**Kick-off: one-pole DC miniature circuit breaker, 10 A, curve C**

Builders of battery, telecom and control panels need a resettable breaker that protects one DC circuit against overload and short circuit. They buy 1,000,000 a year.

**Electrical**
- 10 A at 250 V DC, fault current 6 kA. Panels have fixed polarity, so a marked polarity is acceptable.
- Holds 11.3 A for an hour, trips within an hour at 14.5 A, and trips at once somewhere between 70 and 150 A.
- Loss at 10 A: 2 W at most.
- Off isolates: at least 4 mm open gap, 4 kV impulse. IP20.
- 4,000 operations at rated current.

**Fitting**
- Hat rail 35 x 7.5 (IEC 60715), also running vertically. A screwdriver releases the unit.
- DIN 43880: pole 17.5 to 18 mm wide; nose 45 mm high, starting 44 mm in front of the rail.
- The door closes 85 mm in front of the rail. Wiring ducts stand 95 mm apart, and releasing the unit must fit between them.
- 120 g at most.
- A terminal at top and bottom, tightened from the front to 2.5 N m, for copper wire of 1 to 16 mm² bared 11 mm, or a 4 x 1.5 mm comb pin.

**Use**
- Worked by one finger, 20 N at most. It must trip even if the handle is held on.
- The front shows the true state of the contacts, not of the handle.
- A 1 mm sealing wire can lock it off.
- Indoor panels, calibrated at 30 °C.

**Cost:** works cost of €3.50 or less, tested and printed.

**Shop:** we have moulding, die casting, presses, turning, milling, spring winding, welding, brazing, heat treatment, plating, painting and automatic assembly. Regular suppliers cover headed and sintered parts, ceramics, rubber, magnets, fasteners, electronics and cable.

## Design

## What 250 V DC asks for

A DC arc has no current zero, so the breaker must raise the arc voltage above the supply. A split arc gives about 25 to 30 V per short gap. Eleven gaps give 275 to 330 V; six give at most 180 V and would let the arc burn on. That means ten plates, and they fix the rear half of the case.

The other load cases are a slow overload, a fault that must open the contacts before the mechanism gets round to it, a held handle, and arc pressure. Each bar on about 4,400 mm² of side wall pushes the halves apart with 440 N.

## Choices that set the layout

| Question | Taken | Weighed against it | Why the other loses |
|---|---|---|---|
| Driving the arc | permanent magnet, 16 x 2 mm | field of the trip coil | 10.5 turns give only 105 ampere-turns at 10 A, where a small arc also needs a push |
| Overload | bimetal in the current path | oil-damped magnetic core | a sealed, filled tube in every unit works against the €3.50 |
| Short circuit | coil frees the latch, then pulls the contact | coil frees the latch only | the contact would wait for levers and spring |
| Closing the case | five tubular rivets | snap hooks | hooks would have to hold the arc pressure in 1.3 mm walls |
| Contact silver | one sintered tip, the blade only plated | a tip on both sides | a second 27 mm³ of silver alloy; cost decides |

The magnet makes polarity binding, which the brief allows if it is marked. The marks are not in the model yet and must be printed by the terminals.

## Fitting it into one pole

The case is 17.6 mm wide. Two 1.3 mm walls leave 15 mm inside, and the chute takes 14.6 mm over its tabs. The plates are 0.8 mm thick at 1.6 mm pitch. Terminals sit at top and bottom, the mechanism in the nose, the coil in the middle and the chute next to the rail. A partition separates arc and levers, and gas leaves at the bottom rear, away from the operator.

The base carries the whole front of the nose, so the seam lies at the nose's side and not across the middle of the handle opening. The rivets run in plastic sleeves, which keeps them away from live parts.

## Handle, toggle and latch

The handle swings 80 degrees. Its crank, 4.4 mm long, pushes a wire link that turns the carrier of the moving contact. The link ends 26 degrees past dead centre. With an estimated 32 N in it, that holds the handle on with 32 x 4.4 x sin 26° = 62 N mm, against about 16 N mm from the return spring.

The carrier turns on a latch lever, not on the case. When the trip lever lets the latch lever go, the carrier's pivot gives way and the contacts open whatever the finger does. The latch tooth is 0.6 mm deep.

A flag follows the contact's own pin, so it shows green after a trip even with the handle held on.

## One spring for opening and contact force

The main spring has a rate of 79,000 x 0.6⁴ / (8 x 4.2³ x 7) = 2.5 N/mm. Closed, it is compressed about 5.5 mm and gives 13.6 N. Through arms of 7.5 and 19.3 mm that is about 5 N at the contact. The carrier goes about 2.8 mm further than first touch, which leaves pressure as the silver wears. In opening, the same spring throws the carrier down.

The open contacts stand 6.1 mm apart. The head of the pull pin comes closer to the fixed tip, at 5.8 mm, so that is the isolating gap.

## Two ways to trip

**Overload.** The bimetal is 5 x 0.8 mm. It lifts the short arm of the trip lever after 0.8 mm of free way. Its steel carrier leg is made slightly low, and a screw springs it up to the set point. This takes up the play of the current path in the same step.

**Short circuit.** The core moves 3.2 mm. Its striker has 0.8 mm of run-up and then knocks the latch free; after 2.5 mm the pull pin meets the blade and drags it open. I estimate the trip at 115 A, 105 to 135 A with friction.

**Heat.** The coil has about 0.31 m of 1.3 mm wire: 4.1 mΩ, or 0.4 W at 10 A. The heated length of bimetal adds about 0.65 W. Contacts, braids and strips bring the estimate to 1.5 W.

## Terminals and rail

An M5 screw bears on a copper strip and draws a folded cage forward by up to 6.5 mm. The mouth is 6.7 mm wide and 6.4 mm high. The two lapped ends of the cage give five turns of thread without a separate nut.

The screw heads are live, and collars round their wells would reach 46 mm and foul a standard panel cover. So the heads lie 2.5 mm below the shoulder, and two lips inside each well keep them there. With a head 3.2 mm high, a cage 8.8 mm deep and the strip 0.9 mm further forward, the cage would then stop 1.15 mm from the strip, too far to grip a 1 mm² wire of 1.13 mm. The strip is therefore set back by that 0.9 mm, the head is 2.7 mm high, which is enough because it only takes torque, and the cage is 8.2 mm deep. The cage closes to 0.2 mm.

The rail recess is 35.3 mm. A fixed hook takes the upper lip, a sprung clip with 1.8 mm of travel the lower. A small wedge on the clip presses on the lip so that the unit stays put on a vertical rail.

## Materials and processes

At a million a year every shape must fall from a tool nearly finished.

| Pieces | Material | Process and what it asks |
|---|---|---|
| Base, cover, handle | PA6-GF30 V0 | injection moulding; 0.6° draft, holes along the pull, a slide for the window |
| Carrier, latch lever, trip lever, flag, core tube, striker, magnet cover | PBT-GF30 V0, which takes up little water and keeps its size | injection moulding; cored lumps |
| Rail clip | acetal, for its sprung arms | injection moulding |
| Moving contact, fixed and lower strip | copper ETP, silvered | stamping; one thickness |
| Yoke, arc runner, splitter plates, cages | DC01 steel, plated | stamping; cages also tapped and case-hardened |
| Bimetal | bimetal strip | stamping |
| Fixed core, moving core, pivot pin | C10C steel, zinc-plated | cold heading |
| Terminal screws | 23MnB4, zinc-plated | heading, thread rolling, hardening |
| Pull pin | brass C260 | cold heading |
| Coil; handle, reset and main springs | copper; spring steel | coiling |
| Core spring; link | stainless 304 | coiling; wire bending |
| Contact tip | AgSnO2 | pressing and sintering |
| Chute wrapper, coil washers | vulcanised fibre | stamping from sheet |

Rivets, dowels, contact pin, magnet, calibration screw and nut are bought in standard sizes, and so is the 1.5 mm² copper braid that joins the coil to the moving contact and the bimetal.

## Building it from one side

1. Braze the tip to the fixed strip. Join yoke, bimetal and lower strip to the runner, add washers and coil, and stake the fixed core.
2. Press pull pin and striker into the moving core, through blade and tube. Put this group in over the core spring, weld both braids in the open, and pin the blade to the carrier with its latch lever. Stake the plates into their wrapper, and put cages and screws on both terminal strips.
3. Lay everything into the base: dowels, magnet and its cover, chute, upper terminal, adjuster, flag, torsion springs, the welded current path, then trip lever, main spring, handle, link and clip.
4. Close the cover and set the rivets. Calibrate, test, print.

## Check against the brief

| Target | Verdict |
|---|---|
| 250 V, 6 kA | to be tested; the lowest arc voltage is only a tenth above the supply, so the chute may need more plates. The five rivets, 6.9 mm² of brass, tear near 2,000 N, or 4.5 bar; the peak arc pressure must be worked out against that |
| 11.3 / 14.5 A; 70 to 150 A | to be tested at 30 °C; the magnetic estimate lies inside, and the screw has to set the bimetal between its two limits |
| Loss 2 W | estimate 1.5 W, to be tested |
| Gap 4 mm | met: 5.8 mm |
| 4 kV, IP20 | to be tested |
| 4,000 operations | to be tested; the blade has only 5 µm of silver, whose wear must be worked out first; if copper comes through, the blade needs a tip too |
| Pole width, nose height, rail | width and nose met: 17.6 mm within 17.5 to 18, and 45 mm. Rail open: it may be 35.3 mm wide, which fills the 35.3 mm recess, so the recess must be widened |
| Only the nose beyond 44 mm | met: the shoulders end at 44 mm, and the screw heads lie 2.5 mm below them |
| Door 85 mm | met: paddle reaches 76.3 mm |
| Ducts 95 mm | met: 84.1 mm with the clip pulled, about 90 mm while the unit is tilted off the rail |
| Vertical rail | estimate 2.4 N to slide against 1 N weight, to be tested |
| 120 g | met: 100 g |
| Wire and comb pin | met: 6.7 x 6.4 mm mouth, against at most 6.3 mm for a flexible 16 mm² wire; the cage closes to 0.2 mm, against 1.13 mm for 1 mm²; the pocket is 11.8 mm deep, for 11 mm bared |
| 2.5 N m | to be tested |
| Finger 20 N | estimate 10 N, to be tested |
| Trips with the handle held | met: with the handle on, the freed carrier drops to its stop and the contacts stand about 5.9 mm apart |
| True display | met for on, off and tripped; to be tested with welded contacts, where the pin can still drop about 1.1 of its 3.9 mm before the blade's tail lands on the carrier. That turns the flag 10 of its 25 degrees and leaves the green 0.6 mm below the window, of which play can take 0.4 mm |
| Sealing wire | met: 1.2 mm hole |
| Screwdriver release | met: 4.4 x 1.6 mm slot in the clip's tab |
| €3.50 | not costed; material, machine time, assembly, testing and printing are still to be added up |

Weak spots still open:
- The latch re-cocks with 1.5 mm of room, but about 0.4 mm if all pin play adds up, so every unit is tried.
- At a friction of 0.4 the return spring only just brings the handle back after a trip. It must be made stronger, for which the toggle's 62 N mm leave room.
- The cover's fits have hardly more room than the expected moulding scatter, so the tool must be corrected to measured mouldings.

design.py (build123d, millimetres) builds the pieces and their assembly, and ends with product, the parts list, where each made piece names the folder of its shop programs. Its other words: bodies: what moves as one, the first standing still; joins: how the copies of a body hold; joints: a tree, each at 0 in the pose drawn; stops: copies that meet at the end of a range; loops: pins that close a linkage; couples: gears, screws, belts and cables; followers: pushed along until they touch; springs: their two ends; order: each copy with the way it comes from, and how far; show: about six seconds of the product at work; stands: false if it is held, hung or bolted down; mounted: what a wall, door or bench holds; along: threaded on before the wire is fixed; limbs: a latch, tab or flap that bends as part of its piece; yearly: how many are made in a year; spec: the ratings, loads, sizes and flows of such a product; tools: tool points with their payload; harnesses: wires and cables with their ends, holds and runs, cut to length. Part 1 of 2:

FILE: design.py
"""Single-pole DC miniature circuit breaker, C10, 250 V, drawn switched off.

Case and mechanism are drawn in side view: X from the rail toward the wall, Y up from the middle, Z across from the seam.
"""
from functools import cache
from math import acos, atan2, cos, degrees, dist, radians, sin, tan

from build123d import *


def polar(centre, radius, angle):
    return centre[0] + radius * cos(radians(angle)), centre[1] + radius * sin(radians(angle))


def relative(point, origin):
    return point[0] - origin[0], point[1] - origin[1]


def bearing(start, end):
    return degrees(atan2(end[1] - start[1], end[0] - start[0]))


def both_ends(at):
    return [at, (at[0], -at[1])]


def symmetric(corners):
    """The corners, followed by their mirror images across Y."""
    return corners + [(-x, *rest) for x, *rest in reversed(corners) if x]


# Case
SIDE, NOSE_SEAM = 8.8, 7.9
FACE, SHOULDER, BACK = -66.5, -44, 5.5
NOSE, END, HEEL, FOOT = 22.5, 39, 37.5, -19.3
SLOPE, RIDGE, RIDGE_R = (-14, -6.5), (-28, 38.3), 2
RAIL, LIP_SLOT, HOOK = 17.65, 1.2, 1.4  # IEC 60715 hat rail 35 x 7.5
WINDOW, WINDOW_SIZE = (10.3, -3.7), (5, 2.1)
WELL, WELL_D, WELL_L = 32.3, 7, 2.9  # ends in lips that keep the screw's live head out of a finger's reach
CHEEK_R, CHEEK_Z, OPENING, SEAL_R, SEAL_D = 7, (5.5, 8.2), 6.2, 5.4, 1.2
SHOULDER_RIVET, REAR_RIVET = (-41.4, 25.4), (-10.3, 34.8)
CASE_RIVETS = both_ends(SHOULDER_RIVET) + both_ends(REAR_RIVET)
RIVET_D, RIVET_SEAT, RECESS_D = 2, 7.6, 4.3
NOTCH = [(SHOULDER - 0.5, 29.7), (-35, 24.7, 2.3), (SHOULDER - 0.5, 22.3)]
GANG_HOLES, GANG_D = [(-63.6, -18.7), (1.8, 33.8)], 1.9
PORT, PANEL, PANEL_SIZE = (-57.6, -13.8), (-48.5, 0), (10.2, 20.8)
STYLE_LINE, GAUGE_X, STRIPPED, GROOVE = [(-16, END + 1), (-16, 32), (-8.3, 28)], -31.8, 11, 0.3
WALL, DRAFT, PAD, SLEEVE_D, SLEEVE_H, LEAD_IN = 1.3, 0.6, 6.6, 3.9, 4, 0.4
FLOOR = SIDE - WALL
CORNER_R, ROOT_R = WALL / 2, WALL / 4  # inside corners of the walls, and roots of the ribs
SHUT_OFF = 3  # draft of the openings in which the mould shuts steel on steel
BOSS_D, SLEEVE_ROOM = 5.7, 0.3  # the handle's post locates the cover, the upper rear sleeve squares it in a slot, and the other sleeves stand free
BARRIER = (-14.5, RAIL + WALL)  # between these heights the base's wall enters a rebate of the cover, and shuts the arc off from the rail
REBATE = (-WALL - 0.25, 0.25, BARRIER[0] - 0.15, BARRIER[1] + 0.15)
LAP_END = -38.5  # the walls of the nose run on to here, behind the seams of the shoulders
PARTITION_X, GUIDE_TOP = -32.6, 17  # wall between arc chamber and mechanism; its slot guides the moving contact
BRAID_GUARD = [(-56, -17.9), (-43.6, -17.9), (-41, -14)]  # keeps the bimetal's braid off the reset spring

# Handle and link
AXLE, DRUM_R, DRUM_Z, SWING = (-63.8, -8.6), 6, 5.3, 80
PADDLE_R, PADDLE_T, PADDLE_W = 12.5, 3.8, 9.8
RIM_END, RIM_ANGLE = 3.25, 110  # the ends of the drum's open back, which meet its stop
JOURNAL_D, ARBOR_D, DRUM_WEB = 4, 5, -1.3  # handle and spring turn on a post of the base, which insulates the rivet in it
CRANK_R, CRANK_ANGLE = 4.4, 92  # ends 26 degrees past dead centre
CRANK = polar(AXLE, CRANK_R, CRANK_ANGLE)
LINK_EYE, EYE_Z = (-56.5, -3.5), 2.5
LINK_D, LINK_BEND, LINK_LEG, LINK_Z = 1.5, 1.7, 5.5, 4.3

# Levers, each drawn about its pivot
LATCH_PIN, CARRIER_PIN, CONTACT_PIN = (-58.5, 15), (-56.5, 6), (-42, 4.8)
TRIP_PIN, TRIP_PEG, FLAG_STUD = (-50, -14.5), (-45, -14.3), (-51, 8)
OPEN_STOP, SPRING_POST, RESET_POST, SPRING_SEAT = (-42, -0.6), (-57.3, -12.6), (-54.6, -15.2), (-49, 9.8)
PIN_D, PLAY, HUB_D, HUB_Z, HUB_FOOT, PEG_D, STUD_D = 2, 0.1, 4.2, 5, -3.5, 1.6, 2.4
DOWEL_L, CONTACT_PIN_L, PIN_PRESS, CORE_PRESS = 14, 12, 0.02, 0.04  # interference in a plastic boss and in the moving core
PIVOT_D, PIVOT_L, PIVOT_HEAD = 2.5, 9.5, (4, 0.6)
CARRIER_Z, LATCH_Z, FLAG_Z, TRIP_Z = (-1, 1), 3.1, (-7.3, -5.8), (-0.8, 1.2)
PIVOT_SHOULDER = HUB_Z + PLAY - CARRIER_Z[1]
CARRIER = [(-1.8, 1.3), (-1.8, -10), (1, -11), (6.5, -6.4, 3), (9.5, -6.9, 2), (16.3, -4.7, 1), (16.3, -1.2), (12.6, 1.3, 2)]
TAIL_REST, TAIL_REST_D = (3.9, 1.8), 2  # on the carrier
LATCH = [(-1.8, 0), (-1.6, -10.5, 4), (9.5, -19.8, 15), (13, -27.7, 0.5), (14.7, -27.4), (10.9, -17.3, 12), (4.4, -8.5, 6), (1.8, 0.5)]
VANE = [(-3.6, -1), (-3.6, -10), (-2.4, -10), (-2.4, -1)]  # stands over the flag's arm through its whole swing, and keeps it on its stud
TOOTH = [(4.4, 1.05), (7.5, 2.85), (7.3, 3.4)]  # catches the latch lever's tail 0.6 deep; switched off, the tail stands 1.5 clear
TRIP = [(0, 1.5), *TOOTH, (10, 3.1, 1), (13, 0.8, 2), (23, 0.8, 0.3), (23, -0.6, 0.3), (0, -1.8), (-9.9, -3.3, 0.8), (-10.2, -1, 0.8)]
RESET_COLLAR_D = 5.3  # the foot of the trip lever's hub keeps the reset spring down
FLAG_FIELD = [(-11.9, 4.2), (-13, 4.2), (-13.6, 0.6), (-12.5, 0.6)]
FLAG_SLOT, FLAG_SLANT = 5.4, 12  # lies along the way of the contact's pin in a trip, so the flag stays green
MAIN_SPRING = dict(wire=0.6, outer=4.8, active_coils=7, free_length=13.7, fitted_length=11.3)

# Current path: centre lines of the strips
STRIP_T, STRIP_W, STRIP_R, STEEL_R, TONGUE, SHELF = 1.2, 8, 1, 0.6, -26.3, 25.3
TONGUE_END = END - WALL - PLAY  # behind the wall, out of a finger's reach
FIXED_PATH = [(TONGUE, TONGUE_END), (TONGUE, SHELF), (-13.1, SHELF), (-2.2, SHELF - 11), (-2.2, -9.8)]
KEEPER_X = FIXED_PATH[-1][0] - STRIP_T / 2 - PLAY  # a lug of the base holds the fixed strip's runner off the last plate
LOWER_PATH = [(TONGUE, -TONGUE_END), (TONGUE, -22.4), (-20.2, -22.4)]
RUNNER_PATH, RUNNER_T = [(-16.8, 11.2), (-20.5, 6.8), (-20.5, -21.3), (-35.3, -21.3)], 1
BIMETAL_PATH, BIMETAL_T, BIMETAL_W = [(-26.3, -20.4), (-29.8, -20.4), (-33, -18.9), (-60, -18.9)], 0.8, 5
TIP_X, TIP_SIZE = -22.45, (4.5, 6, 1)
ADJUSTER = (-33.5, RUNNER_PATH[-1][1] - RUNNER_T / 2, -3.5)  # tip of the calibration screw
ADJUSTER_D, ADJUSTER_L, NUT_FLATS, NUT_H, KEY_R = 2.5, 5, 5, 2, 0.9

# Moving contact, about its pin: the spring's spigot, the blade, the crown that meets the tip, and the arc horn
BLADE_T, BLADE_W, BLADE_R, SPIGOT_W, SPIGOT_H, RELIEF = 1, 6, 1.2, 2, 3, 0.8
EAR_R, EAR_BEND, EYE_D = 2.8, 0.8, PIN_D + 0.15
CROWN, RISE, HORN_FALL, HORN_L = (20.6, 10.6), 84, 64, 9.3  # switched off, it stands 6 mm open
PULL_SLOT, PULL_SLOT_SIZE = 11.9, (6.6, 1.9)
TAIL_X, BLADE_Y, EAR_Z = SPRING_SEAT[0] - CONTACT_PIN[0], SPRING_SEAT[1] - CONTACT_PIN[1] - BLADE_T / 2, BLADE_W / 2 + EAR_BEND
TAIL_END, RELIEF_END = TAIL_X - 4.3, TAIL_X + BLADE_R + BLADE_T
APEX = polar(CROWN, (BLADE_R + BLADE_T / 2) / cos(radians(RISE + HORN_FALL) / 2), 90 + (RISE - HORN_FALL) / 2)
BLADE_PATH = [(TAIL_X, BLADE_Y + SPIGOT_H), (TAIL_X, BLADE_Y), (APEX[0] - (APEX[1] - BLADE_Y) / tan(radians(RISE)), BLADE_Y), APEX, polar(APEX, HORN_L, -HORN_FALL)]

# Terminals
CAGE_W, CAGE_L, CAGE_H, CAGE_TRAVEL, MOUTH_W = 8.8, 8.2, 9.5, 6.5, 6.7
CAGE_T, CAGE_R = 2, 1  # its two laps hold five turns of thread
CAGE_X, CAGE_Y = TONGUE + STRIP_T / 2 + CAGE_TRAVEL + 0.2, END - 2.2 - CAGE_H / 2
POCKET = CAGE_Y - CAGE_H / 2 - 0.15
CAGE_SIDE, INNER_LAP, OUTER_LAP = (CAGE_W + CAGE_T) / 2, -CAGE_L - CAGE_T / 2, -CAGE_L - 1.5 * CAGE_T - 0.05
CAGE_PATH = [(INNER_LAP, CAGE_W / 2 - CAGE_R), (INNER_LAP, -CAGE_SIDE), (CAGE_T / 2, -CAGE_SIDE), (CAGE_T / 2, CAGE_SIDE),
             (OUTER_LAP, CAGE_SIDE), (OUTER_LAP, -CAGE_SIDE)]
GUARD_W, GUARD_L, GUARD_ROOT = 5.2, 5.6, 1.25  # a tail of the floor shuts the mouth behind the rising cage
GUARD_PATH = [(CAGE_T / 2, 0), (CAGE_T / 2, (CAGE_H - CAGE_T) / 2), (GUARD_L, (CAGE_H - CAGE_T) / 2)]
SCREW_D, SCREW_PITCH, SCREW_L, HEAD_D, HEAD_H = 5, 0.8, 11.9, 7.8, 2.7  # the tip takes the thrust, the head only torque
SCREW_SECTION = [(0, -SCREW_L), (SCREW_D / 2 - 0.5, -SCREW_L), (SCREW_D / 2, 0.5 - SCREW_L), (SCREW_D / 2, 0), (HEAD_D / 2, 0),
                 (HEAD_D / 2, 1.6), (2.6, HEAD_H - 0.2, 5), (1.1, HEAD_H), (1.1, 0.4), (0, -0.2)]
CROSS_ARM = [(2.7, -11), (2.7, 11), (1.6, 18), (1.45, 40), (2.6, 45), (1.45, 50), (1.6, 72)]  # radius and angle
CROSS = [polar((0, 0), r, 90 * k + a) for k in range(4) for r, a in CROSS_ARM]
CROSS_DEPTH, SLOT_W, SLOT_DEPTH = 2.2, 1, 1.2

# Magnetic release
YOKE_PATH, YOKE_W, YOKE_CORNER = [(-34.5, 6.6), (-21.6, 6.6), (-21.6, -12.1), (-34.5, -12.1)], 11, 3
YOKE_LOW, YOKE_HIGH = YOKE_PATH[-1][1] + STRIP_T / 2, YOKE_PATH[0][1] - STRIP_T / 2
COIL_X, COIL_R, COIL_LEAD = -28.8, 4.55, 6.5
COIL_WIRE, COIL_PITCH, COIL_TURNS = 1.3, 1.38, 10.5  # both leads point forward, the lower one on the base's side
LEAD_LOW, LEAD_HIGH = ((YOKE_LOW + YOKE_HIGH + s * COIL_TURNS * COIL_PITCH) / 2 for s in (-1, 1))
WASHER_D, WASHER_T = 11.8, 0.8
TUBE_D, CORE_D, PLUNGER_D, SPIGOT_D = 7.6, 5.5, 5.1, 3.5
POLE_SEAT, POLE_L, STROKE, RESIDUAL_GAP, PLUNGER_L, TUBE_END = 2.8, 7, 3.2, 0.2, 8.3, 0.8
TUBE_L = POLE_L + STROKE + RESIDUAL_GAP + PLUNGER_L + TUBE_END
STRIKER_Y = YOKE_LOW + POLE_L + STROKE
PLUNGER_Y = STRIKER_Y + RESIDUAL_GAP
STRIKER_D, STRIKER_TIP, STRIKER_HEAD, STRIKER_STUB = 1.6, -12.9, (3.8, 0.8), 2  # 0.8 of run-up to the trip lever
PULL_D, PULL_L, PULL_HEAD, PULL_Y = 1.5, 15.5, (3.6, 0.6), 17.9  # its head meets the blade once the latch is free
CORE_SPRING = dict(wire=0.2, outer=2.7, active_coils=9, free_length=12.4, fitted_length=7.4)  # it and the latch give way near 115 A

# Arc chute and blow-out magnet
PLATES, PLATE_T, PLATE_PITCH, PLATE_W, PLATE_L = 10, 0.8, 1.6, 12.8, 16.2
PLATE_PLACES = [(k - (PLATES - 1) / 2) * PLATE_PITCH for k in range(PLATES)]
CHUTE, TABS, TAB_W, TAB_TIP, STAKED_W = (-11.3, -10), (3, 12.5), 2, FLOOR - 0.2, 2.6
WRAP_T, WRAP_W, WRAP_R, WRAP_LOW, WRAP_HIGH = 0.5, 16.7, 0.8, 1.25, 15.2
WRAP_PATH = symmetric([((PLATE_W + WRAP_T) / 2, WRAP_HIGH), ((PLATE_W + WRAP_T) / 2, -WRAP_LOW)])
VENTS, VENT_SIZE = [(s * 2.2, (k + s / 2) * PLATE_PITCH) for s in (1, -1) for k in (-3, -1, 1, 3)], (3.2, 2.2)
CHUTE_LOW, CHUTE_HIGH = CHUTE[1] - WRAP_LOW - WRAP_T / 2 - PLAY, CHUTE[1] + PLATE_L + PLAY
MAGNET, MAGNET_D, MAGNET_T = (-17.5, 17), 16, 2  # reaches from the contact tip to the mouth of the chute
SHIELD = [(-8.9, -8.3, 1), (14.4, -8.3, 1), (14.4, -1.4, 1), (4.3, 8.7, 1), (-8.9, 8.7, 1)]
SHIELD_PEGS = [(-25, 24.3), (-6.4, 11.5)]

# Rail clip
CLIP_T, CLIP_END, CLIP_TAB = 2.8, -42, 3.5
CLIP_NOSE, CLIP_TRAVEL, CLIP_BAR = 4, 1.8, (FOOT - WALL, FOOT - WALL - 2.2)
CLIP_TIP, WEDGE_L, WEDGE_H = CLIP_TRAVEL - RAIL, 2.2, 0.6
CLIP_ARM = [(5.9, CLIP_BAR[1]), (5.9, -33.6), (6.4, -34.4, 0.5), (4.9, -35.9, 0.3), (4.5, CLIP_BAR[1], 0.8), (2, CLIP_BAR[1], 0.8)]
CLIP_ARM_X, CLIP_RAMP = 5.3, [(6.4, -34.1), (CLIP_TAB + 0.3, -36.7)]
CLIP_GROOVE, WEDGE_GROOVE, CLIP_GUIDE = (LIP_SLOT - 0.1, LIP_SLOT + CLIP_T + 0.15), LIP_SLOT - WEDGE_H - 0.15, CLIP_NOSE + 0.2

CUT, STANDING = Mode.SUBTRACT, (Align.CENTER, Align.CENTER, Align.MIN)


def outline(corners):
    """A face through corners (x, y) or (x, y, radius)."""
    with BuildSketch() as sketch:
        Polygon(*[corner[:2] for corner in corners], align=None)
        for x, y, *radius in corners:
            if radius:
                fillet(sketch.vertices().sort_by_distance((x, y, 0))[0], *radius)
    return sketch.face()


def band(path, thickness, radius):
    """The section of a strip bent along a centre line, with that inside radius."""
    with BuildSketch() as sketch:
        with BuildLine():
            FilletPolyline(*path, radius=radius + thickness / 2)
        trace(line_width=thickness)
    return sketch.face()


def drafted(face, z0, z1, mode=Mode.ADD, angle=DRAFT):
    """Extrudes a face from z0 to z1, narrowing by the mould's draft."""
    solid = Solid.extrude(Pos(Z=z0) * face, (0, 0, z1 - z0))
    sides = solid.faces().filter_by(Plane.XY, reverse=True)
    add(solid.draft(sides, Plane((0, 0, z0), z_dir=(0, 0, z1 - z0)), angle), mode=mode)


def rectangle(x0, x1, y0, y1):
    return outline([(x0, y0), (x1, y0), (x1, y1), (x0, y1)])


def block(x0, x1, y0, y1, z0, z1, mode=Mode.ADD, angle=DRAFT):
    drafted(rectangle(x0, x1, y0, y1), z0, z1, mode, angle)


def hollow_out(face, rim):
    """Hollows a case half from its rim down; walls and floor meet in a round."""
    with BuildPart() as room:
        drafted(face, rim, -FLOOR)
        fillet(room.edges().group_by(Axis.Z)[0], CORNER_R)
    add(room.part, mode=CUT)


def rib(face, top):
    """Stands on the floor of a case half, with a round at its root."""
    with BuildPart() as rooted:
        drafted(face, -FLOOR, top)
        rod((0, 0), 4 * END, -SIDE, -FLOOR)
        fillet(rooted.faces().filter_by(Plane.XY).sort_by(Axis.Z)[1].inner_wires().edges(), ROOT_R)
        split(bisect_by=Plane.XY.offset(-FLOOR))
    add(rooted.part)


def post(at, d, z0, z1, mode=Mode.ADD):
    with Locations(Plane((*at, (z0 + z1) / 2), z_dir=(0, 0, z1 - z0))):
        Cone(d / 2, d / 2 - abs(z1 - z0) * tan(radians(DRAFT)), abs(z1 - z0), mode=mode)


def rod(at, d, z0, z1, mode=Mode.ADD):
    with Locations((*at, z0)):
        Cylinder(d / 2, z1 - z0, align=STANDING, mode=mode)


def bore(at, d, z0, z1):
    rod(at, d, z0, z1, CUT)


def lead_in(at, d, z):
    """Countersinks a hole that opens upward at z."""
    with Locations((*at, z - LEAD_IN)):
        Cone(d / 2 - LEAD_IN, d / 2 + LEAD_IN, 2 * LEAD_IN)


def turned(profile):
    with BuildPart() as piece:
        with BuildSketch(Plane.XZ):
            add(outline(profile))
        revolve()
    return piece.part


def strip(path, thickness, radius, width):
    with BuildPart() as piece:
        extrude(band(path, thickness, radius), width / 2, both=True)
    return piece.part


@cache
def case_blank(nose_rim):
    """The solid outside of a case half; the walls of its nose rise to nose_rim."""
    with BuildPart() as blank:
        drafted(outline([(SHOULDER + 1, NOSE), (FACE, NOSE, 2.2), (FACE, -NOSE, 2.2), (SHOULDER + 1, -NOSE)]), nose_rim, -SIDE)
        fillet(blank.edges().group_by(Axis.Z)[0].sort_by(Axis.X)[:-1], SIDE - NOSE_SEAM)
        drafted(nose_room(PLAY), -NOSE_SEAM, -FLOOR)
        block(SHOULDER - 0.1, 0, -END, END, SIDE, 0, CUT)
        with BuildSketch(mode=Mode.PRIVATE) as body:
            add(outline([(SHOULDER, END, 0.4), (SLOPE[0], END, 3), (SLOPE[1], HEEL), (BACK, HEEL, 1), (BACK, RAIL - HOOK, 2),
                         (LIP_SLOT + 0.2, RAIL - HOOK, 0.4), (LIP_SLOT, RAIL), (0, RAIL), (0, FOOT), (BACK - 2, FOOT), (BACK, FOOT - 2),
                         (BACK, -HEEL, 1), (SLOPE[1], -HEEL), (SLOPE[0], -END, 3), (SHOULDER, -END, 0.4)]))
            with Locations(both_ends(RIDGE)):
                Circle(RIDGE_R)
        drafted(body.face(), 0, -SIDE)
        block(-1, BACK - 2, FOOT - 1, -RAIL, 0, -5.5)  # lower wall of the rail recess
        with BuildPart() as cheek:
            with BuildSketch(Plane.XY.offset(-CHEEK_Z[1])):
                with Locations(AXLE):
                    Circle(CHEEK_R)
                with Locations((FACE + WALL + 2 * PLAY, AXLE[1])):
                    Rectangle(CHEEK_R, 2 * OPENING - 0.1, align=(Align.MAX, Align.CENTER), mode=Mode.INTERSECT)
            extrude(amount=CHEEK_Z[1] - CHEEK_Z[0])
            chamfer(cheek.edges().filter_by(GeomType.CIRCLE).sort_by(Axis.Z)[0], 0.4)
    return blank.part


def window():
    with BuildPart() as opening:
        with BuildSketch(Plane((FACE, *WINDOW), x_dir=(0, 0, 1), z_dir=(1, 0, 0))):
            SlotOverall(*WINDOW_SIZE)
        extrude(amount=WALL + 0.3, taper=9)
    return opening.part


def nose_room(gap=0):
    front, back, side = FACE + WALL + gap, SHOULDER + WALL + 2, NOSE - WALL - gap
    return outline([(back, side), (front, side, 1), (front, -side, 1), (back, -side)])


@cache
def case_ribs():
    """Ribs, pads and bosses that stand on the floor of each half."""
    front, back = SHOULDER + WALL - 0.5, CAGE_X + CAGE_T + 0.05
    with BuildPart() as ribs:
        for s in (1, -1):  # terminal pocket, cage guide and pad behind the shoulder's notch
            rib(rectangle(front + 2.5, back + 1, s * (POCKET - 1.2), s * POCKET), 0)
            rib(rectangle(back, back + WALL, s * (POCKET - 1.2), s * (END - 0.5)), 0)
            rib(rectangle(front, back + 1, s * WELL - 0.5, s * WELL + 0.5), -CAGE_W / 2 - CAGE_T - 0.3)
            rib(rectangle(TONGUE - 2, TONGUE + 2, s * (TONGUE_END - 0.6), s * (END - 0.5)), 0)  # seat of the strip's end
            for y in (WELL - 3.7, WELL + 3.7):  # lips of the well
                rib(rectangle(front, SHOULDER + WELL_L, s * y - 0.7, s * y + 0.7), 0)
            rib(rectangle(back + 0.5, REAR_RIVET[0] - 1.5, s * (END - 6.2), s * (END - 5)), 0)  # shuts in the cage's guard
            drafted(outline([(front, s * 30.2), (-32.3, s * 24.7, 3.3), (front, s * 21.7)]), -FLOOR, -PAD)
        for at in [AXLE, *both_ends(REAR_RIVET)]:
            post(at, RECESS_D + 1.8, -FLOOR, -PAD)
        post(PORT, 7.4, -FLOOR, -PAD)
        for at in [*CASE_RIVETS, GANG_HOLES[1]]:
            post(at, BOSS_D, -FLOOR, 0)
        for s in (1, -1):
            block(SHOULDER - 1, front - 0.2, s * NOSE, s * END, 1, -SIDE, CUT)
        # Partition with the blade's guide, and keeper of the core tube
        guide, tube_top = -BLADE_W / 2 - 0.25, YOKE_LOW + TUBE_L + PLAY
        rib(band([(PARTITION_X, GUIDE_TOP + 1), (PARTITION_X, tube_top + 0.5), (COIL_X + 1.5, tube_top + 0.5)], 1, 0.5), guide)
        rib(rectangle(PARTITION_X - 0.6, PARTITION_X + 0.6, GUIDE_TOP, POCKET - 0.5), 0)
        # Seat of the yoke, wall of the gas duct and wall behind the fixed runner
        rib(rectangle(-23.6, -19.8, YOKE_LOW - 2.4, YOKE_HIGH + 2.4), -4.2)
        rib(rectangle(-19.6, -18.4, 0.5 - POCKET, CHUTE_LOW), 0)
        rib(band([(back + 0.5, SHELF + 1.4), (-12.3, SHELF + 1.4), (-0.7, SHELF - 10.2)], 1.2, 2), 0)
        block(-WALL / 2, WALL, 0, RAIL, 1, -SIDE, CUT)  # it ends within the back wall
        # Pocket of the chute and ledge of the fixed runner
        rib(rectangle(-20.5, -1, CHUTE_LOW - 1.1, CHUTE_LOW), -4.5)
        rib(rectangle(-19.5, -1, CHUTE_HIGH, CHUTE_HIGH + 1), MAGNET_T - FLOOR)
        rib(rectangle(-2.7, -1, CHUTE_LOW, FIXED_PATH[3][1]), -STRIP_W / 2 - 0.15)
        rib(rectangle(-2.7, -1, CHUTE_LOW - 1.1, CHUTE[1] - 0.05), 0)
    return ribs.part


@cache
def case_hollows():
    """What is cut from the inside of each half."""
    with BuildPart() as hollows:
        with BuildSketch(Plane.ZY):  # the clip's groove with its stops and ramps
            add(outline(symmetric([(CLIP_GUIDE, 0), (CLIP_GUIDE, CLIP_BAR[0]), (FLOOR, CLIP_BAR[0]), (FLOOR, CLIP_BAR[1] - CLIP_TRAVEL),
                                   (CLIP_RAMP[0][0], CLIP_BAR[1] - CLIP_TRAVEL), *CLIP_RAMP, (CLIP_RAMP[1][0], -END)])))
        extrude(amount=-BACK)
        block(*CLIP_GROOVE, -END - 1, 1, 0, -SIDE, Mode.INTERSECT)
        block(WEDGE_GROOVE, LIP_SLOT + 1, -RAIL - WEDGE_L - 0.2, 1 - RAIL, 0, -CLIP_GUIDE)
        with Locations(both_ends((SHOULDER, WELL))):
            Cylinder(WELL_D / 2, 2 * WELL_L + 1, rotation=(0, 90, 0))
        for s, path in ((1, FIXED_PATH), (-1, LOWER_PATH)):  # wire mouth, and slots of the strip and the guard
            block(TONGUE + STRIP_T / 2 + PLAY, CAGE_X - 0.2, s * (END - 2.5), s * (END + 2), 0, -MOUTH_W / 2, angle=SHUT_OFF)
            drafted(band([(TONGUE, path[0][1] + s * 0.3), path[1], (TONGUE + 2.5, path[1][1])], STRIP_T + 0.7, STRIP_R - 0.35), 0, -STRIP_W / 2 - 0.05, angle=2)
            block(CAGE_X + CAGE_T - 1, CAGE_X + CAGE_T + 2, s * (END - 5), s * (END - 1.9), 0, -GUARD_W / 2 - 0.4)
        drafted(band(YOKE_PATH, STRIP_T + 2 * LEAD_IN, STEEL_R - LEAD_IN), -4.1, -YOKE_W / 2 - 0.05, angle=12)
        block(YOKE_PATH[1][0] - 0.6, YOKE_PATH[1][0] + 0.6, YOKE_LOW + 2, YOKE_HIGH - 2, -5, -FLOOR)  # cores out the yoke's seat
        block(-6.3, -1.2, -END, 2 - HEEL, 0, -6, angle=SHUT_OFF)  # gas vent
    return hollows.part


@cache
def side_recesses():
    """What is sunk into the outside of each half. The base's side repeats the cover's."""
    with BuildPart() as recesses:
        for s in (1, -1):
            drafted(outline([(x, s * y, *radius) for x, y, *radius in NOTCH]), -SIDE, -RIVET_SEAT)
        for at in [AXLE, *both_ends(REAR_RIVET)]:
            post(at, RECESS_D, -SIDE, -RIVET_SEAT)
        with Locations([(*at, -SIDE) for at in GANG_HOLES]):
            Cone(1.45, 0.8, 0.6, align=STANDING)
        with BuildSketch(Plane.XY.offset(-SIDE)):  # blind on a single pole: the mould opens this port only for ganged poles
            with Locations(Location(PORT, 27)):
                RegularPolygon(2.9, 6, rotation=30)
                Rectangle(1.2, 6, mode=CUT)
        extrude(amount=1)
        with BuildSketch(Plane.XY.offset(-SIDE)):  # its ring, label panel, style line and strip-length gauge
            with Locations(PORT):
                Circle(4.7)
                Circle(4.7 - GROOVE, mode=CUT)
            with Locations(PANEL):
                RectangleRounded(*PANEL_SIZE, 1)
            add(band(STYLE_LINE + [(x, -y) for x, y in reversed(STYLE_LINE)], GROOVE, 5))
            for depth, width, height in ((STRIPPED, GROOVE, 12), (STRIPPED, 12, GROOVE), (5, 1.2, GROOVE)):
                with Locations((GAUGE_X, END - depth)):
                    Rectangle(width, height, align=Align.MIN)
            with Locations((GAUGE_X + 7.3, END - STRIPPED)):  # the bared wire on the gauge
                Rectangle(2.8, 7.5, align=(Align.CENTER, Align.MIN))
        extrude(amount=0.25)
    return recesses.part


def case_half(nose_rim):
    """What base and cover have in common, open toward +Z."""
    with BuildPart() as half:
        add(case_blank(nose_rim))
        hollow_out(outline([(SHOULDER + WALL, END - WALL, 1), (SLOPE[0], END - WALL), (SLOPE[1], HEEL - WALL), (BACK - WALL, HEEL - WALL, 2),
                            (BACK - WALL, RAIL + WALL, 1), (-WALL, RAIL + WALL), (-WALL, FOOT), (-0.2, FOOT - WALL), (-0.2, WALL - HEEL, 0.8),
                            (SLOPE[1], WALL - HEEL), (SLOPE[0], WALL - END), (SHOULDER + WALL, WALL - END, 1)]), 0)
        hollow_out(nose_room(), NOSE_SEAM)
        add(case_ribs())
        add([case_hollows(), side_recesses()], mode=CUT)
        bore(polar(AXLE, SEAL_R, 180), SEAL_D, -SIDE, 0)  # a wire through here locks the handle
    return half.part


def lead_rest(y):
    """A rib beside a lead of the coil, which keeps it from turning."""
    block(COIL_X - 3, COIL_X - 1, y - 0.55, y + 0.55, -FLOOR, -COIL_R - COIL_WIRE / 2 - 0.15)


def make_base():
    x, _, z = ADJUSTER
    seats = [(MAGNET, MAGNET_D + PLAY), *[(peg, PIN_D) for peg in SHIELD_PEGS]]
    nib = [polar(polar((0, 0), RIM_END, RIM_ANGLE - SWING / 2), reach, RIM_ANGLE - SWING / 2 - 90) for reach in (2.8, 5.3)] + [(6.3, 2.2), (8.2, 2.2)]
    with BuildPart() as base:
        add(case_half(NOSE_SEAM))
        with BuildPart(mode=CUT):  # handle opening, room for its spring, and window
            block(FACE - 1, FACE + 2, AXLE[1] - OPENING - PLAY, AXLE[1] + OPENING + PLAY, NOSE_SEAM, -CHEEK_Z[0])
            post(AXLE, 7.2, -CHEEK_Z[0], -PAD)
            add(window())
        with BuildPart():
            post(GANG_HOLES[0], 5.6, -FLOOR, FLOOR)
            for at in CASE_RIVETS:  # sleeves that insulate the rivets
                post(at, SLEEVE_D, 0, SLEEVE_H)
            post(AXLE, ARBOR_D, -PAD, DRUM_WEB - PLAY)
            post(AXLE, JOURNAL_D + PLAY, DRUM_WEB - PLAY, PAD)
            for at in (LATCH_PIN, TRIP_PIN):
                post(at, HUB_D, -FLOOR, HUB_FOOT - 0.15)
            for s in (1, -1):
                block(SHOULDER - 1, LAP_END, s * (NOSE - WALL - 0.15), s * (NOSE - PLAY), 0, PAD - PLAY)
                block(SHOULDER + 0.3, LAP_END + PLAY, s * (NOSE - WALL - 0.3), s * (NOSE + 1), -FLOOR, 0)
                block(SHOULDER - 1.2, SHOULDER + 1, s * (NOSE - WALL - 0.3), s * (NOSE - 0.5), -FLOOR, 0)
            drafted(Pos(AXLE) * outline(nib + [(u, -v) for u, v in reversed(nib)]), -FLOOR, -2.7)  # the handle's stop
            for at in (SPRING_POST, RESET_POST):
                post(at, PEG_D, -FLOOR, -4)
            drafted(band(BRAID_GUARD, 1, 2), -FLOOR, -BIMETAL_W / 2 - 0.5)
            post(OPEN_STOP, 2.5, -FLOOR, CARRIER_Z[1])
            block(OPEN_STOP[0] - 0.8, OPEN_STOP[0] + 0.8, OPEN_STOP[1] - 6, OPEN_STOP[1], -FLOOR, CARRIER_Z[1])
            block(-WALL, 0, *BARRIER, 0, NOSE_SEAM)
            post(FLAG_STUD, HUB_D, -FLOOR, FLAG_Z[0] - 0.05)
            post(FLAG_STUD, STUD_D, -FLOOR, FLAG_Z[1] + PLAY)
            lead_rest(LEAD_LOW)
            for back, top in ((KEEPER_X, WALL - STRIP_W / 2), (-1, -STRIP_W / 2 - 0.15)):  # the runner's keeper, and its foot
                block(KEEPER_X - WALL, back, CHUTE_HIGH, CHUTE_HIGH + 2, -FLOOR, top)
            for dx, top in ((-3.1, 3), (0, -2.5), (3.1, 3)):  # seat of the main spring
                block(SPRING_SEAT[0] + dx - 0.6, SPRING_SEAT[0] + dx + 0.6, NOSE - 3.2, NOSE - 0.5, -FLOOR, top)
            for at, d in seats:
                post(at, d + 1.9, -FLOOR, MAGNET_T - FLOOR)
            block(x - 3.7, x + 3.7, 0.5 - POCKET, 4.4 - POCKET, -FLOOR, 0)
        with BuildPart(mode=CUT):
            post(GANG_HOLES[0], GANG_D + 0.2, FLOOR, -SIDE)
            post(GANG_HOLES[1], GANG_D, 0, -SIDE)
            for at in CASE_RIVETS:
                post(at, RIVET_D + 0.25, SLEEVE_H, -SIDE)
            post(AXLE, RIVET_D + 0.35, PAD, -SIDE)
            for at in [AXLE, *CASE_RIVETS]:  # the holes end straight where the rivets enter
                rod(at, RIVET_D + PLAY, -SIDE, 0)
            for at in (LATCH_PIN, TRIP_PIN):
                rod(at, PIN_D - PIN_PRESS, -DOWEL_L / 2, 0)
            for at, d in seats:
                rod(at, d, -FLOOR, 0)
            # Slots for the calibration nut, its screw and the key
            block(x - 2.6, x + 2.6, 1.15 - POCKET, 3.35 - POCKET, 0, z - 2.9)
            block(x - 1.4, x + 1.4, -POCKET - 0.5, 5 - POCKET, 0, z - 1.35)
            block(x - KEY_R, x + KEY_R, -END - 1, 2 - END, 0, z - KEY_R)
        tops = [(*at, SLEEVE_H) for at in CASE_RIVETS] + [(*AXLE, PAD)]
        rims = [e for e in base.edges().filter_by(GeomType.CIRCLE) if e.radius > 1.5 and any(dist(e.arc_center, top) < 0.01 for top in tops)]
        chamfer(rims, LEAD_IN)
    return base.part


def make_cover():
    with BuildSketch() as slot, Locations(REAR_RIVET):  # points at the handle's post
        SlotCenterToCenter(SLEEVE_ROOM, SLEEVE_D + PLAY, rotation=bearing(AXLE, REAR_RIVET))
    with BuildPart() as cover:
        add(case_half(-NOSE_SEAM))
        with BuildPart():  # keepers of the handle, the levers, the link, the coil, the main spring and the calibration nut
            post(AXLE, JOURNAL_D + 2, -PAD, -CHEEK_Z[0])
            for at in (LATCH_PIN, TRIP_PIN):
                post(at, HUB_D, -FLOOR, -HUB_Z - 0.15)
            block(LINK_EYE[0] - 2.6, LINK_EYE[0] - 1.2, -8, -2.5, -FLOOR, -CHEEK_Z[0] - PLAY)
            lead_rest(LEAD_HIGH)
            block(SPRING_SEAT[0] - 0.6, SPRING_SEAT[0] + 0.6, NOSE - 3.2, NOSE - WALL - 0.2, -FLOOR, -2.5)
            block(ADJUSTER[0] - 0.6, ADJUSTER[0] + 0.6, 0.5 - POCKET, 3 - POCKET, -FLOOR, 0.3)
        with BuildPart(mode=CUT):
            block(*REBATE, 0, -NOSE_SEAM)
            for s in (1, -1):
                block(SHOULDER - 1, LAP_END + 0.3, s * (NOSE - 2), s * (NOSE + 0.05), 0, -PAD)
            for at in GANG_HOLES:
                post(at, GANG_D, 0, -SIDE)
            drafted(slot.face(), 0, -SLEEVE_H - PLAY)
            for at in CASE_RIVETS:
                if at != REAR_RIVET:
                    post(at, SLEEVE_D + SLEEVE_ROOM, 0, -SLEEVE_H - PLAY)
            for at in [AXLE, *CASE_RIVETS]:
                post(at, RIVET_D + 0.25, 0, -SIDE)
            rod(AXLE, JOURNAL_D + 0.05, -PAD, 0)
            for at in (LATCH_PIN, TRIP_PIN):
                rod(at, PIN_D + PLAY, -DOWEL_L / 2 - 0.2, 0)
                lead_in(at, PIN_D + PLAY, -HUB_Z - 0.15)
    return cover.part.mirror(Plane.XY)


def make_handle():
    """Drawn in mid swing, the paddle toward -X."""
    with BuildPart() as paddle:
        block(-PADDLE_R, -4.5, -PADDLE_T / 2, PADDLE_T / 2, 0, PADDLE_W / 2)
        fillet(paddle.edges().group_by(Axis.Z)[-1].sort_by(Axis.X)[0], 1.8)
        fillet([e for e in paddle.edges() if abs(e.center().Y) > 1 and e.center().Z > 0.1 and e.center().X < -5], 0.5)
        mirror(about=Plane.XY)
    rim_end = [polar(polar((0, 0), RIM_END, RIM_ANGLE), reach, RIM_ANGLE - 90) for reach in (0, 9)]
    with BuildSketch() as hollow:
        Circle(3.9)
        add(outline(rim_end + [(x, -y) for x, y in reversed(rim_end)]))
    crank = polar((0, 0), CRANK_R, CRANK_ANGLE - SWING / 2)
    with BuildPart() as handle:
        add(paddle.part)
        for end, web in ((DRUM_Z, 0), (-DRUM_Z, DRUM_WEB)):
            post((0, 0), 2 * DRUM_R, 0, end)
            drafted(hollow.face(), end, web, CUT)
            block(1.2 - PADDLE_R, -DRUM_R - 0.2, -0.85, 0.85, end, 0, CUT)
            drafted(Rot(Z=-SWING / 2) * outline([(-7, 0.9), (0.6 - SEAL_R, 0.7, 0.6), (0.6 - SEAL_R, -0.7, 0.6), (-7, -0.9)]), end, 0, CUT)
        drafted(Rot(Z=16) * outline([*rim_end, (DRUM_R, 0)]), DRUM_Z, EYE_Z, CUT)  # room for the link
        post((0, 0), JOURNAL_D + 1.9, 0, DRUM_Z)
        post(crank, 3.15, 0, EYE_Z)
        bore(crank, LINK_D + PLAY, -DRUM_Z, DRUM_Z)
        post((0, 0), JOURNAL_D + 0.25, DRUM_WEB, DRUM_Z, CUT)
    return handle.part


def make_link():
    span = dist(CRANK, LINK_EYE)
    with BuildPart() as link:
        with BuildLine(Plane.XZ):
            FilletPolyline((0, -LINK_LEG), (0, 0), (span, 0), (span, -LINK_LEG), radius=LINK_BEND)
        with BuildSketch(Plane.XY.offset(-LINK_LEG)):
            Circle(LINK_D / 2)
        sweep()
    return link.part


def make_carrier():
    """Turns on the latch lever: the link pushes its eye, and it lifts the moving contact, whose ears straddle its boss.
    Its lower edge slopes on the stop, so the main spring helps to reset the latch."""
    eye, pin, (low, high) = relative(LINK_EYE, CARRIER_PIN), relative(CONTACT_PIN, CARRIER_PIN), CARRIER_Z
    with BuildPart() as carrier:
        drafted(outline(CARRIER), high, low)
        post(eye, HUB_D, high, low)
        post(eye, HUB_D, high, EYE_Z)
        bore(eye, LINK_D + PLAY, low, EYE_Z)
        for end in (PLAY - BLADE_W / 2, BLADE_W / 2 - PLAY):
            post(TAIL_REST, TAIL_REST_D, high, end)
        for at, end in (((0, 0), -HUB_Z), (pin, PLAY - EAR_Z), (pin, EAR_Z - PLAY)):
            post(at, 4.6, high, end)
        for at in ((0, 0), pin):
            bore(at, PIN_D - PIN_PRESS, -HUB_Z, HUB_Z)
    return carrier.part


def make_latch_lever():
    """Holds the carrier's pivot while its tail is caught; once freed, the contacts open whatever the handle does."""
    pin = relative(CARRIER_PIN, LATCH_PIN)
    with BuildPart() as lever:
        drafted(outline(LATCH), HUB_Z, LATCH_Z)
        drafted(outline([*VANE[:2], (0, VANE[1][1]), (0, VANE[0][1])]), HUB_Z, LATCH_Z)
        drafted(outline(VANE), HUB_Z, FLAG_Z[1] + 0.3)  # shows red behind the window when the flag has swung away
        for at, d, foot in (((0, 0), PIN_D, HUB_FOOT), (pin, PIVOT_D, CARRIER_Z[1] + PLAY)):
            post(at, d + HUB_D - PIN_D, HUB_Z, foot)
            bore(at, d + PLAY, foot, HUB_Z)
    return lever.part


def make_trip_lever():
    """The bimetal lifts its short arm, or the striker knocks its long arm down; either draws the tooth off the latch lever."""
    low, high = TRIP_Z
    with BuildPart() as lever:
        drafted(outline(TRIP), low, high)
        drafted(outline([*TOOTH, (9.5, 3.1), (9.5, 0.8), (4.4, -0.2)]), low, HUB_Z)
        post(relative(TRIP_PEG, TRIP_PIN), PEG_D, low, -PAD)
        for d, end in ((HUB_D, HUB_Z), (RESET_COLLAR_D, HUB_FOOT)):
            post((0, 0), d, low, end)
        bore((0, 0), PIN_D + PLAY, -HUB_Z, HUB_Z)
    return lever.part


def make_flag():
    """The contact's pin runs in its slot and swings the green field away from the window."""
    pin, (low, high) = relative(CONTACT_PIN, FLAG_STUD), FLAG_Z
    with BuildSketch() as arm:
        add(outline([(0, 2), *FLAG_FIELD, (0, -2), (pin[0] - 2, pin[1] - 2), (pin[0], pin[1] + 2)]))
        Circle(2.5)
        with Locations(Location(polar(pin, 1.2, FLAG_SLANT), FLAG_SLANT)):
            SlotCenterToCenter(FLAG_SLOT, 4.4)
            SlotCenterToCenter(FLAG_SLOT, PIN_D + 0.2, mode=CUT)
    with BuildPart() as flag:
        drafted(outline(FLAG_FIELD), low, -0.8)
        extrude(Pos(Z=low) * arm.face(), high - low)
        bore((0, 0), STUD_D + 2 * PLAY, low, high)
    return flag.part


def make_moving_contact():
    """A slotted blade with two ears. The main spring stands on its tail, round a tab that is bent up between two reliefs."""
    ears = symmetric([(EAR_Z + BLADE_T / 2, -EAR_R), (EAR_Z + BLADE_T / 2, BLADE_Y)])
    with BuildPart() as contact:
        add(Rot(Y=90) * strip(ears, BLADE_T, EAR_BEND, 2 * EAR_R))
        fillet(contact.edges().filter_by(Axis.Z).group_by(Axis.Y)[0], EAR_R - 0.3)
        bore((0, 0), EYE_D, -SIDE, SIDE)
        add(strip([(TAIL_END, BLADE_Y), *BLADE_PATH[2:]], BLADE_T, BLADE_R, BLADE_W))
        with BuildSketch(Plane.XZ.offset(-BLADE_Y)):
            with Locations((PULL_SLOT, 0)):
                SlotOverall(*PULL_SLOT_SIZE)
            with Locations((TAIL_END, 0)):
                Rectangle(2 * (RELIEF_END - TAIL_END), SPIGOT_W + 2 * RELIEF)
        extrude(amount=BLADE_T, both=True, mode=CUT)
        add(strip([*BLADE_PATH[:2], (0, BLADE_Y)], BLADE_T, BLADE_R, SPIGOT_W))
    return contact.part


def headed(d, length, head):
    """The half section of a pin that hangs from its head."""
    return [(0, -length), (d / 2, -length), (d / 2, 0), (head[0] / 2, 0), (head[0] / 2, head[1]), (0, head[1])]


def pivot_section():
    r = PIN_D / 2
    return [(0, -PIVOT_L), (r - 0.2, -PIVOT_L), (r, 0.5 - PIVOT_L), (r, -PIVOT_SHOULDER), *headed(PIVOT_D, PIVOT_SHOULDER, PIVOT_HEAD)[1:]]


def make_pivot_pin():
    """Its knurled end is pressed into the carrier up to the shoulder, which leaves the latch lever free."""
    return turned(pivot_section())


def make_dowel(length=DOWEL_L):
    with BuildPart() as dowel:
        Cylinder(PIN_D / 2, length, align=STANDING)
        chamfer(dowel.edges().filter_by(GeomType.CIRCLE), 0.2)
    return dowel.part


def make_contact_pin():
    """ISO 8742: the ridges thrown up along its middle third bite into the carrier, and both ends stay smooth."""
    with BuildPart() as pin:
        add(make_dowel(CONTACT_PIN_L))
        with Locations((0, 0, CONTACT_PIN_L / 2)), PolarLocations(PIN_D / 2, 3):
            Box(0.1, 0.2, CONTACT_PIN_L / 3)
    return pin.part


def make_rivet():
    """DIN 7340 B tubular rivet; its tail is rolled over like its head."""
    head = [(RIVET_D / 2, RIVET_SEAT), (1.65, RIVET_SEAT, 0.2), (1.65, RIVET_SEAT + 0.7, 0.44), (0.75, RIVET_SEAT + 0.7, 0.44)]
    return turned(head + [(r, -z, *rest) for r, z, *rest in reversed(head)])


def wound(wire, radius, pitch, start, angle, legs):
    """A left-hand winding up Z from the bearing start, with a straight leg at each end."""
    steps, rise, end = round(angle / 180), pitch * angle / 360, start - angle
    with BuildPart() as winding:
        with BuildLine() as path:
            half = Helix(pitch, rise / steps, radius, lefthand=True, mode=Mode.PRIVATE)
            turns = [Pos(Z=rise * n / steps) * Rot(Z=start - angle * n / steps) * half for n in range(steps)]
            lead = TangentArc(turns[0] @ 0, polar(polar((0, 0), radius, start), legs[0], start + 90), tangent=-(turns[0] % 0))
            add(turns)
            TangentArc(turns[-1] @ 1, (*polar(polar((0, 0), radius, end), legs[1], end - 90), rise), tangent=turns[-1] % 1)
        with BuildSketch(Plane(lead @ 1, z_dir=lead % 1)):
            Circle(wire / 2)
        sweep(path=path.wire(), is_frenet=True)
    return winding.part


def leg_angle(centre, peg, radius, wire, side):
    """Where a torsion spring's leg leaves its coil to lie on a peg."""
    return bearing(centre, peg) + side * degrees(acos((radius + (wire + PEG_D) / 2) / dist(centre, peg)))


def torsion(centre, anchor, wire, radius, pitch, turns, end, legs):
    start = leg_angle(centre, anchor, radius, wire, -1)
    return dict(wire=wire, radius=radius, pitch=pitch, start=start, angle=360 * turns + (start - end) % 360, legs=legs)


HANDLE_SPRING, HANDLE_SPRING_Z = torsion(AXLE, SPRING_POST, 0.5, 2.95, 0.6, 7, RIM_ANGLE + SWING / 2, (7.5, 4.8)), -6.25
RESET_SPRING, RESET_SPRING_Z = torsion(TRIP_PIN, RESET_POST, 0.3, 2.5, 0.5, 4, leg_angle(TRIP_PIN, TRIP_PEG, 2.5, 0.3, 1), (4.4, 4.8)), -6.3
COIL = dict(wire=COIL_WIRE, radius=COIL_R, pitch=COIL_PITCH, start=90, angle=360 * COIL_TURNS, legs=(COIL_LEAD, COIL_LEAD))


def make_handle_spring():
    return wound(**HANDLE_SPRING)


def make_reset_spring():
    return wound(**RESET_SPRING)


def make_coil():
    return wound(**COIL)


def make_coil_washer():
    """One at each end holds the coil off the yoke."""
    with BuildPart() as washer:
        rod((0, 0), WASHER_D, 0, WASHER_T)
        bore((0, 0), TUBE_D + PLAY, 0, WASHER_T)
    return washer.part


def coil_spring(wire, outer, fitted_length, **_):
    """The room that a fitted compression spring takes."""
    with BuildPart() as spring:
        with BuildSketch():
            Circle(outer / 2)
            Circle(outer / 2 - wire, mode=CUT)
        extrude(amount=fitted_length)
    return spring.part


def make_main_spring():
    """Presses on the contact's tail: it gives both the contact force and the opening force."""
    return coil_spring(**MAIN_SPRING)


def make_core_spring():
    return coil_spring(**CORE_SPRING)


def make_yoke():
    with BuildPart() as yoke:
        add(strip(YOKE_PATH, STRIP_T, STEEL_R, YOKE_W))
        chamfer(yoke.edges().filter_by(Axis.Y).group_by(Axis.X)[0], YOKE_CORNER)  # clears the coil's leads
        for y, d in ((YOKE_HIGH, TUBE_D), (YOKE_LOW, SPIGOT_D)):
            with Locations((COIL_X, y, 0)):
                Cylinder((d + PLAY) / 2, 3 * STRIP_T, rotation=(90, 0, 0), mode=CUT)
    return yoke.part

def make_core_tube():
    """Slips over the fixed core, and is shut in between the yoke and a rib of each half."""
    room, hole, r = TUBE_L - TUBE_END, PULL_D / 2 + PLAY, (CORE_D + PLAY) / 2
    return turned([(r, 0), (TUBE_D / 2 - 0.18, 0), (TUBE_D / 2, TUBE_L), (hole, TUBE_L), (hole, room), (r - 0.15, room), (r, POLE_SEAT)])


def pole_section(tail):
    """The half section of the fixed core, with the corners of its spigot's end."""
    seat, r, guide = POLE_L + STROKE - CORE_SPRING["fitted_length"], CORE_D / 2, STRIKER_D / 2 + PLAY
    return [(guide, tail[0][1]), *tail, (SPIGOT_D / 2, 0), (r, 0), (r, POLE_SEAT), (r - 0.05, POLE_SEAT + 0.5), (r - 0.05, POLE_L),
            (1.5, POLE_L), (1.5, seat), (guide, seat)]


def make_fixed_core():
    return turned(pole_section([(2.2, -STRIP_T - 0.4), (2.2, -STRIP_T), (SPIGOT_D / 2, -STRIP_T)]))


def plunger_section():
    hole, seat, depth = (PULL_D - CORE_PRESS) / 2, (STRIKER_HEAD[0] + PLAY) / 2, STRIKER_HEAD[1] - RESIDUAL_GAP
    return [(hole, depth), (seat, depth), (seat, 0), (PLUNGER_D / 2, 0), (PLUNGER_D / 2, PLUNGER_L), (hole, PLUNGER_L)]


def make_moving_core():
    return turned(plunger_section())


def make_striker():
    """Its tip frees the latch. The spring keeps its collar seated, which insulates the moving core from spring and fixed core."""
    section = headed(STRIKER_D, STRIKER_Y - STRIKER_TIP, STRIKER_HEAD)[:-1]
    top = STRIKER_HEAD[1] + STRIKER_STUB
    with BuildPart() as striker:
        with BuildSketch():
            add(outline([*section, (PULL_D / 2, STRIKER_HEAD[1]), (PULL_D / 2, top, 0.3), (0, top)]))
        revolve(axis=Axis.Y)
    return striker.part


def make_pull_pin():
    """Passes through the blade's slot, and is knurled into the moving core. Its head bears on both sides of the slot and drags the contact open."""
    return turned(headed(PULL_D, PULL_L, PULL_HEAD))


def make_fixed_strip():
    """Upper terminal, seat of the contact tip and rear arc runner in one."""
    return strip(FIXED_PATH, STRIP_T, STRIP_R, STRIP_W)


def make_lower_strip():
    return strip(LOWER_PATH, STRIP_T, STRIP_R, STRIP_W)


def make_arc_runner():
    """Its horn takes the arc from the moving contact and leads it to the first plate, past coil and bimetal.
    The end of its lower leg carries the bimetal; it is made too low, and is sprung up to its place by the calibration screw."""
    return strip(RUNNER_PATH, RUNNER_T, STEEL_R, STRIP_W)


def make_bimetal():
    """Grade TB20110, the active layer downward: its tip rises about 2 mm at 13 A."""
    return strip(BIMETAL_PATH, BIMETAL_T, STRIP_R, BIMETAL_W)


def make_contact_tip():
    with BuildPart() as tip:
        Box(*TIP_SIZE, align=(Align.CENTER, Align.CENTER, Align.MAX))
        chamfer(tip.edges().group_by(Axis.Z)[0], 0.3)
    return tip.part


def make_cage():
    """Folded shut, and tapped M5 through its two lapped ends."""
    with BuildPart() as cage:
        add(strip(CAGE_PATH, CAGE_T, CAGE_R, CAGE_H))
        with Locations((-CAGE_R, 0, GUARD_ROOT)):
            Box(CAGE_L, 2 * CAGE_W, CAGE_H, align=(Align.MIN, Align.CENTER, Align.MIN), mode=CUT)
        add(Rot(X=90) * strip(GUARD_PATH, CAGE_T, CAGE_R, GUARD_W))
        with Locations((INNER_LAP, 0, WELL - CAGE_Y)):
            Cylinder(SCREW_D / 2, 4 * CAGE_T, rotation=(0, 90, 0), mode=CUT)
    return cage.part


def make_terminal_screw():
    with BuildPart() as screw:
        add(turned(SCREW_SECTION))
        extrude(Pos(Z=HEAD_H) * outline(CROSS), -CROSS_DEPTH, mode=CUT)  # straight-walled recess
        with BuildSketch(Plane.XY.offset(HEAD_H)):
            Rectangle(HEAD_D + 1, SLOT_W)
        extrude(amount=-SLOT_DEPTH, mode=CUT)
    return screw.part


def plate_corners(tab_end):
    """The outline of a splitter plate; tab_end holds the corners of half a tab's end."""
    half = [(PLATE_W / 2, -TAB_W / 2), *tab_end]
    tab = half + [(x, -y, *radius) for x, y, *radius in reversed(half)]
    return symmetric([(PLATE_W / 2, 0, 0.5), *[(x, y + at, *radius) for at in TABS for x, y, *radius in tab],
                      (PLATE_W / 2, PLATE_L, 0.5), (3.8, PLATE_L, 0.5), (0, PLATE_L - 7, 0.8)])


def make_splitter_plate():
    """Its four tabs are staked over the wrapper."""
    outside = PLATE_W / 2 + WRAP_T
    with BuildPart() as plate:
        extrude(outline(plate_corners([(outside, -TAB_W / 2), (outside, -STAKED_W / 2), (TAB_TIP, -STAKED_W / 2, 0.3)])), PLATE_T / 2, both=True)
    return plate.part


def make_chute_wrapper():
    with BuildPart() as wrapper:
        add(strip(WRAP_PATH, WRAP_T, WRAP_R, WRAP_W))
        with Locations([(0, y, z) for y in TABS for z in PLATE_PLACES]):
            Box(2 * SIDE, TAB_W, PLATE_T, mode=CUT)
        with Locations([(x, -WRAP_LOW, z) for x, z in VENTS]):
            Box(VENT_SIZE[0], 2 * WRAP_T, VENT_SIZE[1], mode=CUT)
    return wrapper.part


def make_magnet():
    """With plus on the upper terminal, its south pole faces the contacts."""
    with BuildPart() as magnet:
        Cylinder(MAGNET_D / 2, MAGNET_T, align=STANDING)
        chamfer(magnet.edges().filter_by(GeomType.CIRCLE), 0.15)
    return magnet.part


def make_magnet_cover():
    """Located by two pegs, and held down by the edge of the fixed strip."""
    with BuildPart() as shield:
        drafted(outline(SHIELD), 0, FLOOR - MAGNET_T - STRIP_W / 2 - 0.05)
        for peg in SHIELD_PEGS:
            post(relative(peg, MAGNET), PIN_D - PLAY, 0, 0.2 - MAGNET_T)
    return shield.part


def make_calibration_screw():
    with BuildPart() as screw:
        Cylinder(ADJUSTER_D / 2, ADJUSTER_L, align=(Align.CENTER, Align.CENTER, Align.MAX))
        chamfer(screw.edges().sort_by(Axis.Z)[0], 0.3)
        with BuildSketch():
            RegularPolygon(0.65, 6, major_radius=False)
        extrude(amount=-2, mode=CUT)
    return screw.part


def make_calibration_nut():
    with BuildPart() as nut:
        with BuildSketch():
            RegularPolygon(NUT_FLATS / 2, 6, major_radius=False)
            Circle(ADJUSTER_D / 2, mode=CUT)
        extrude(amount=NUT_H)
    return nut.part
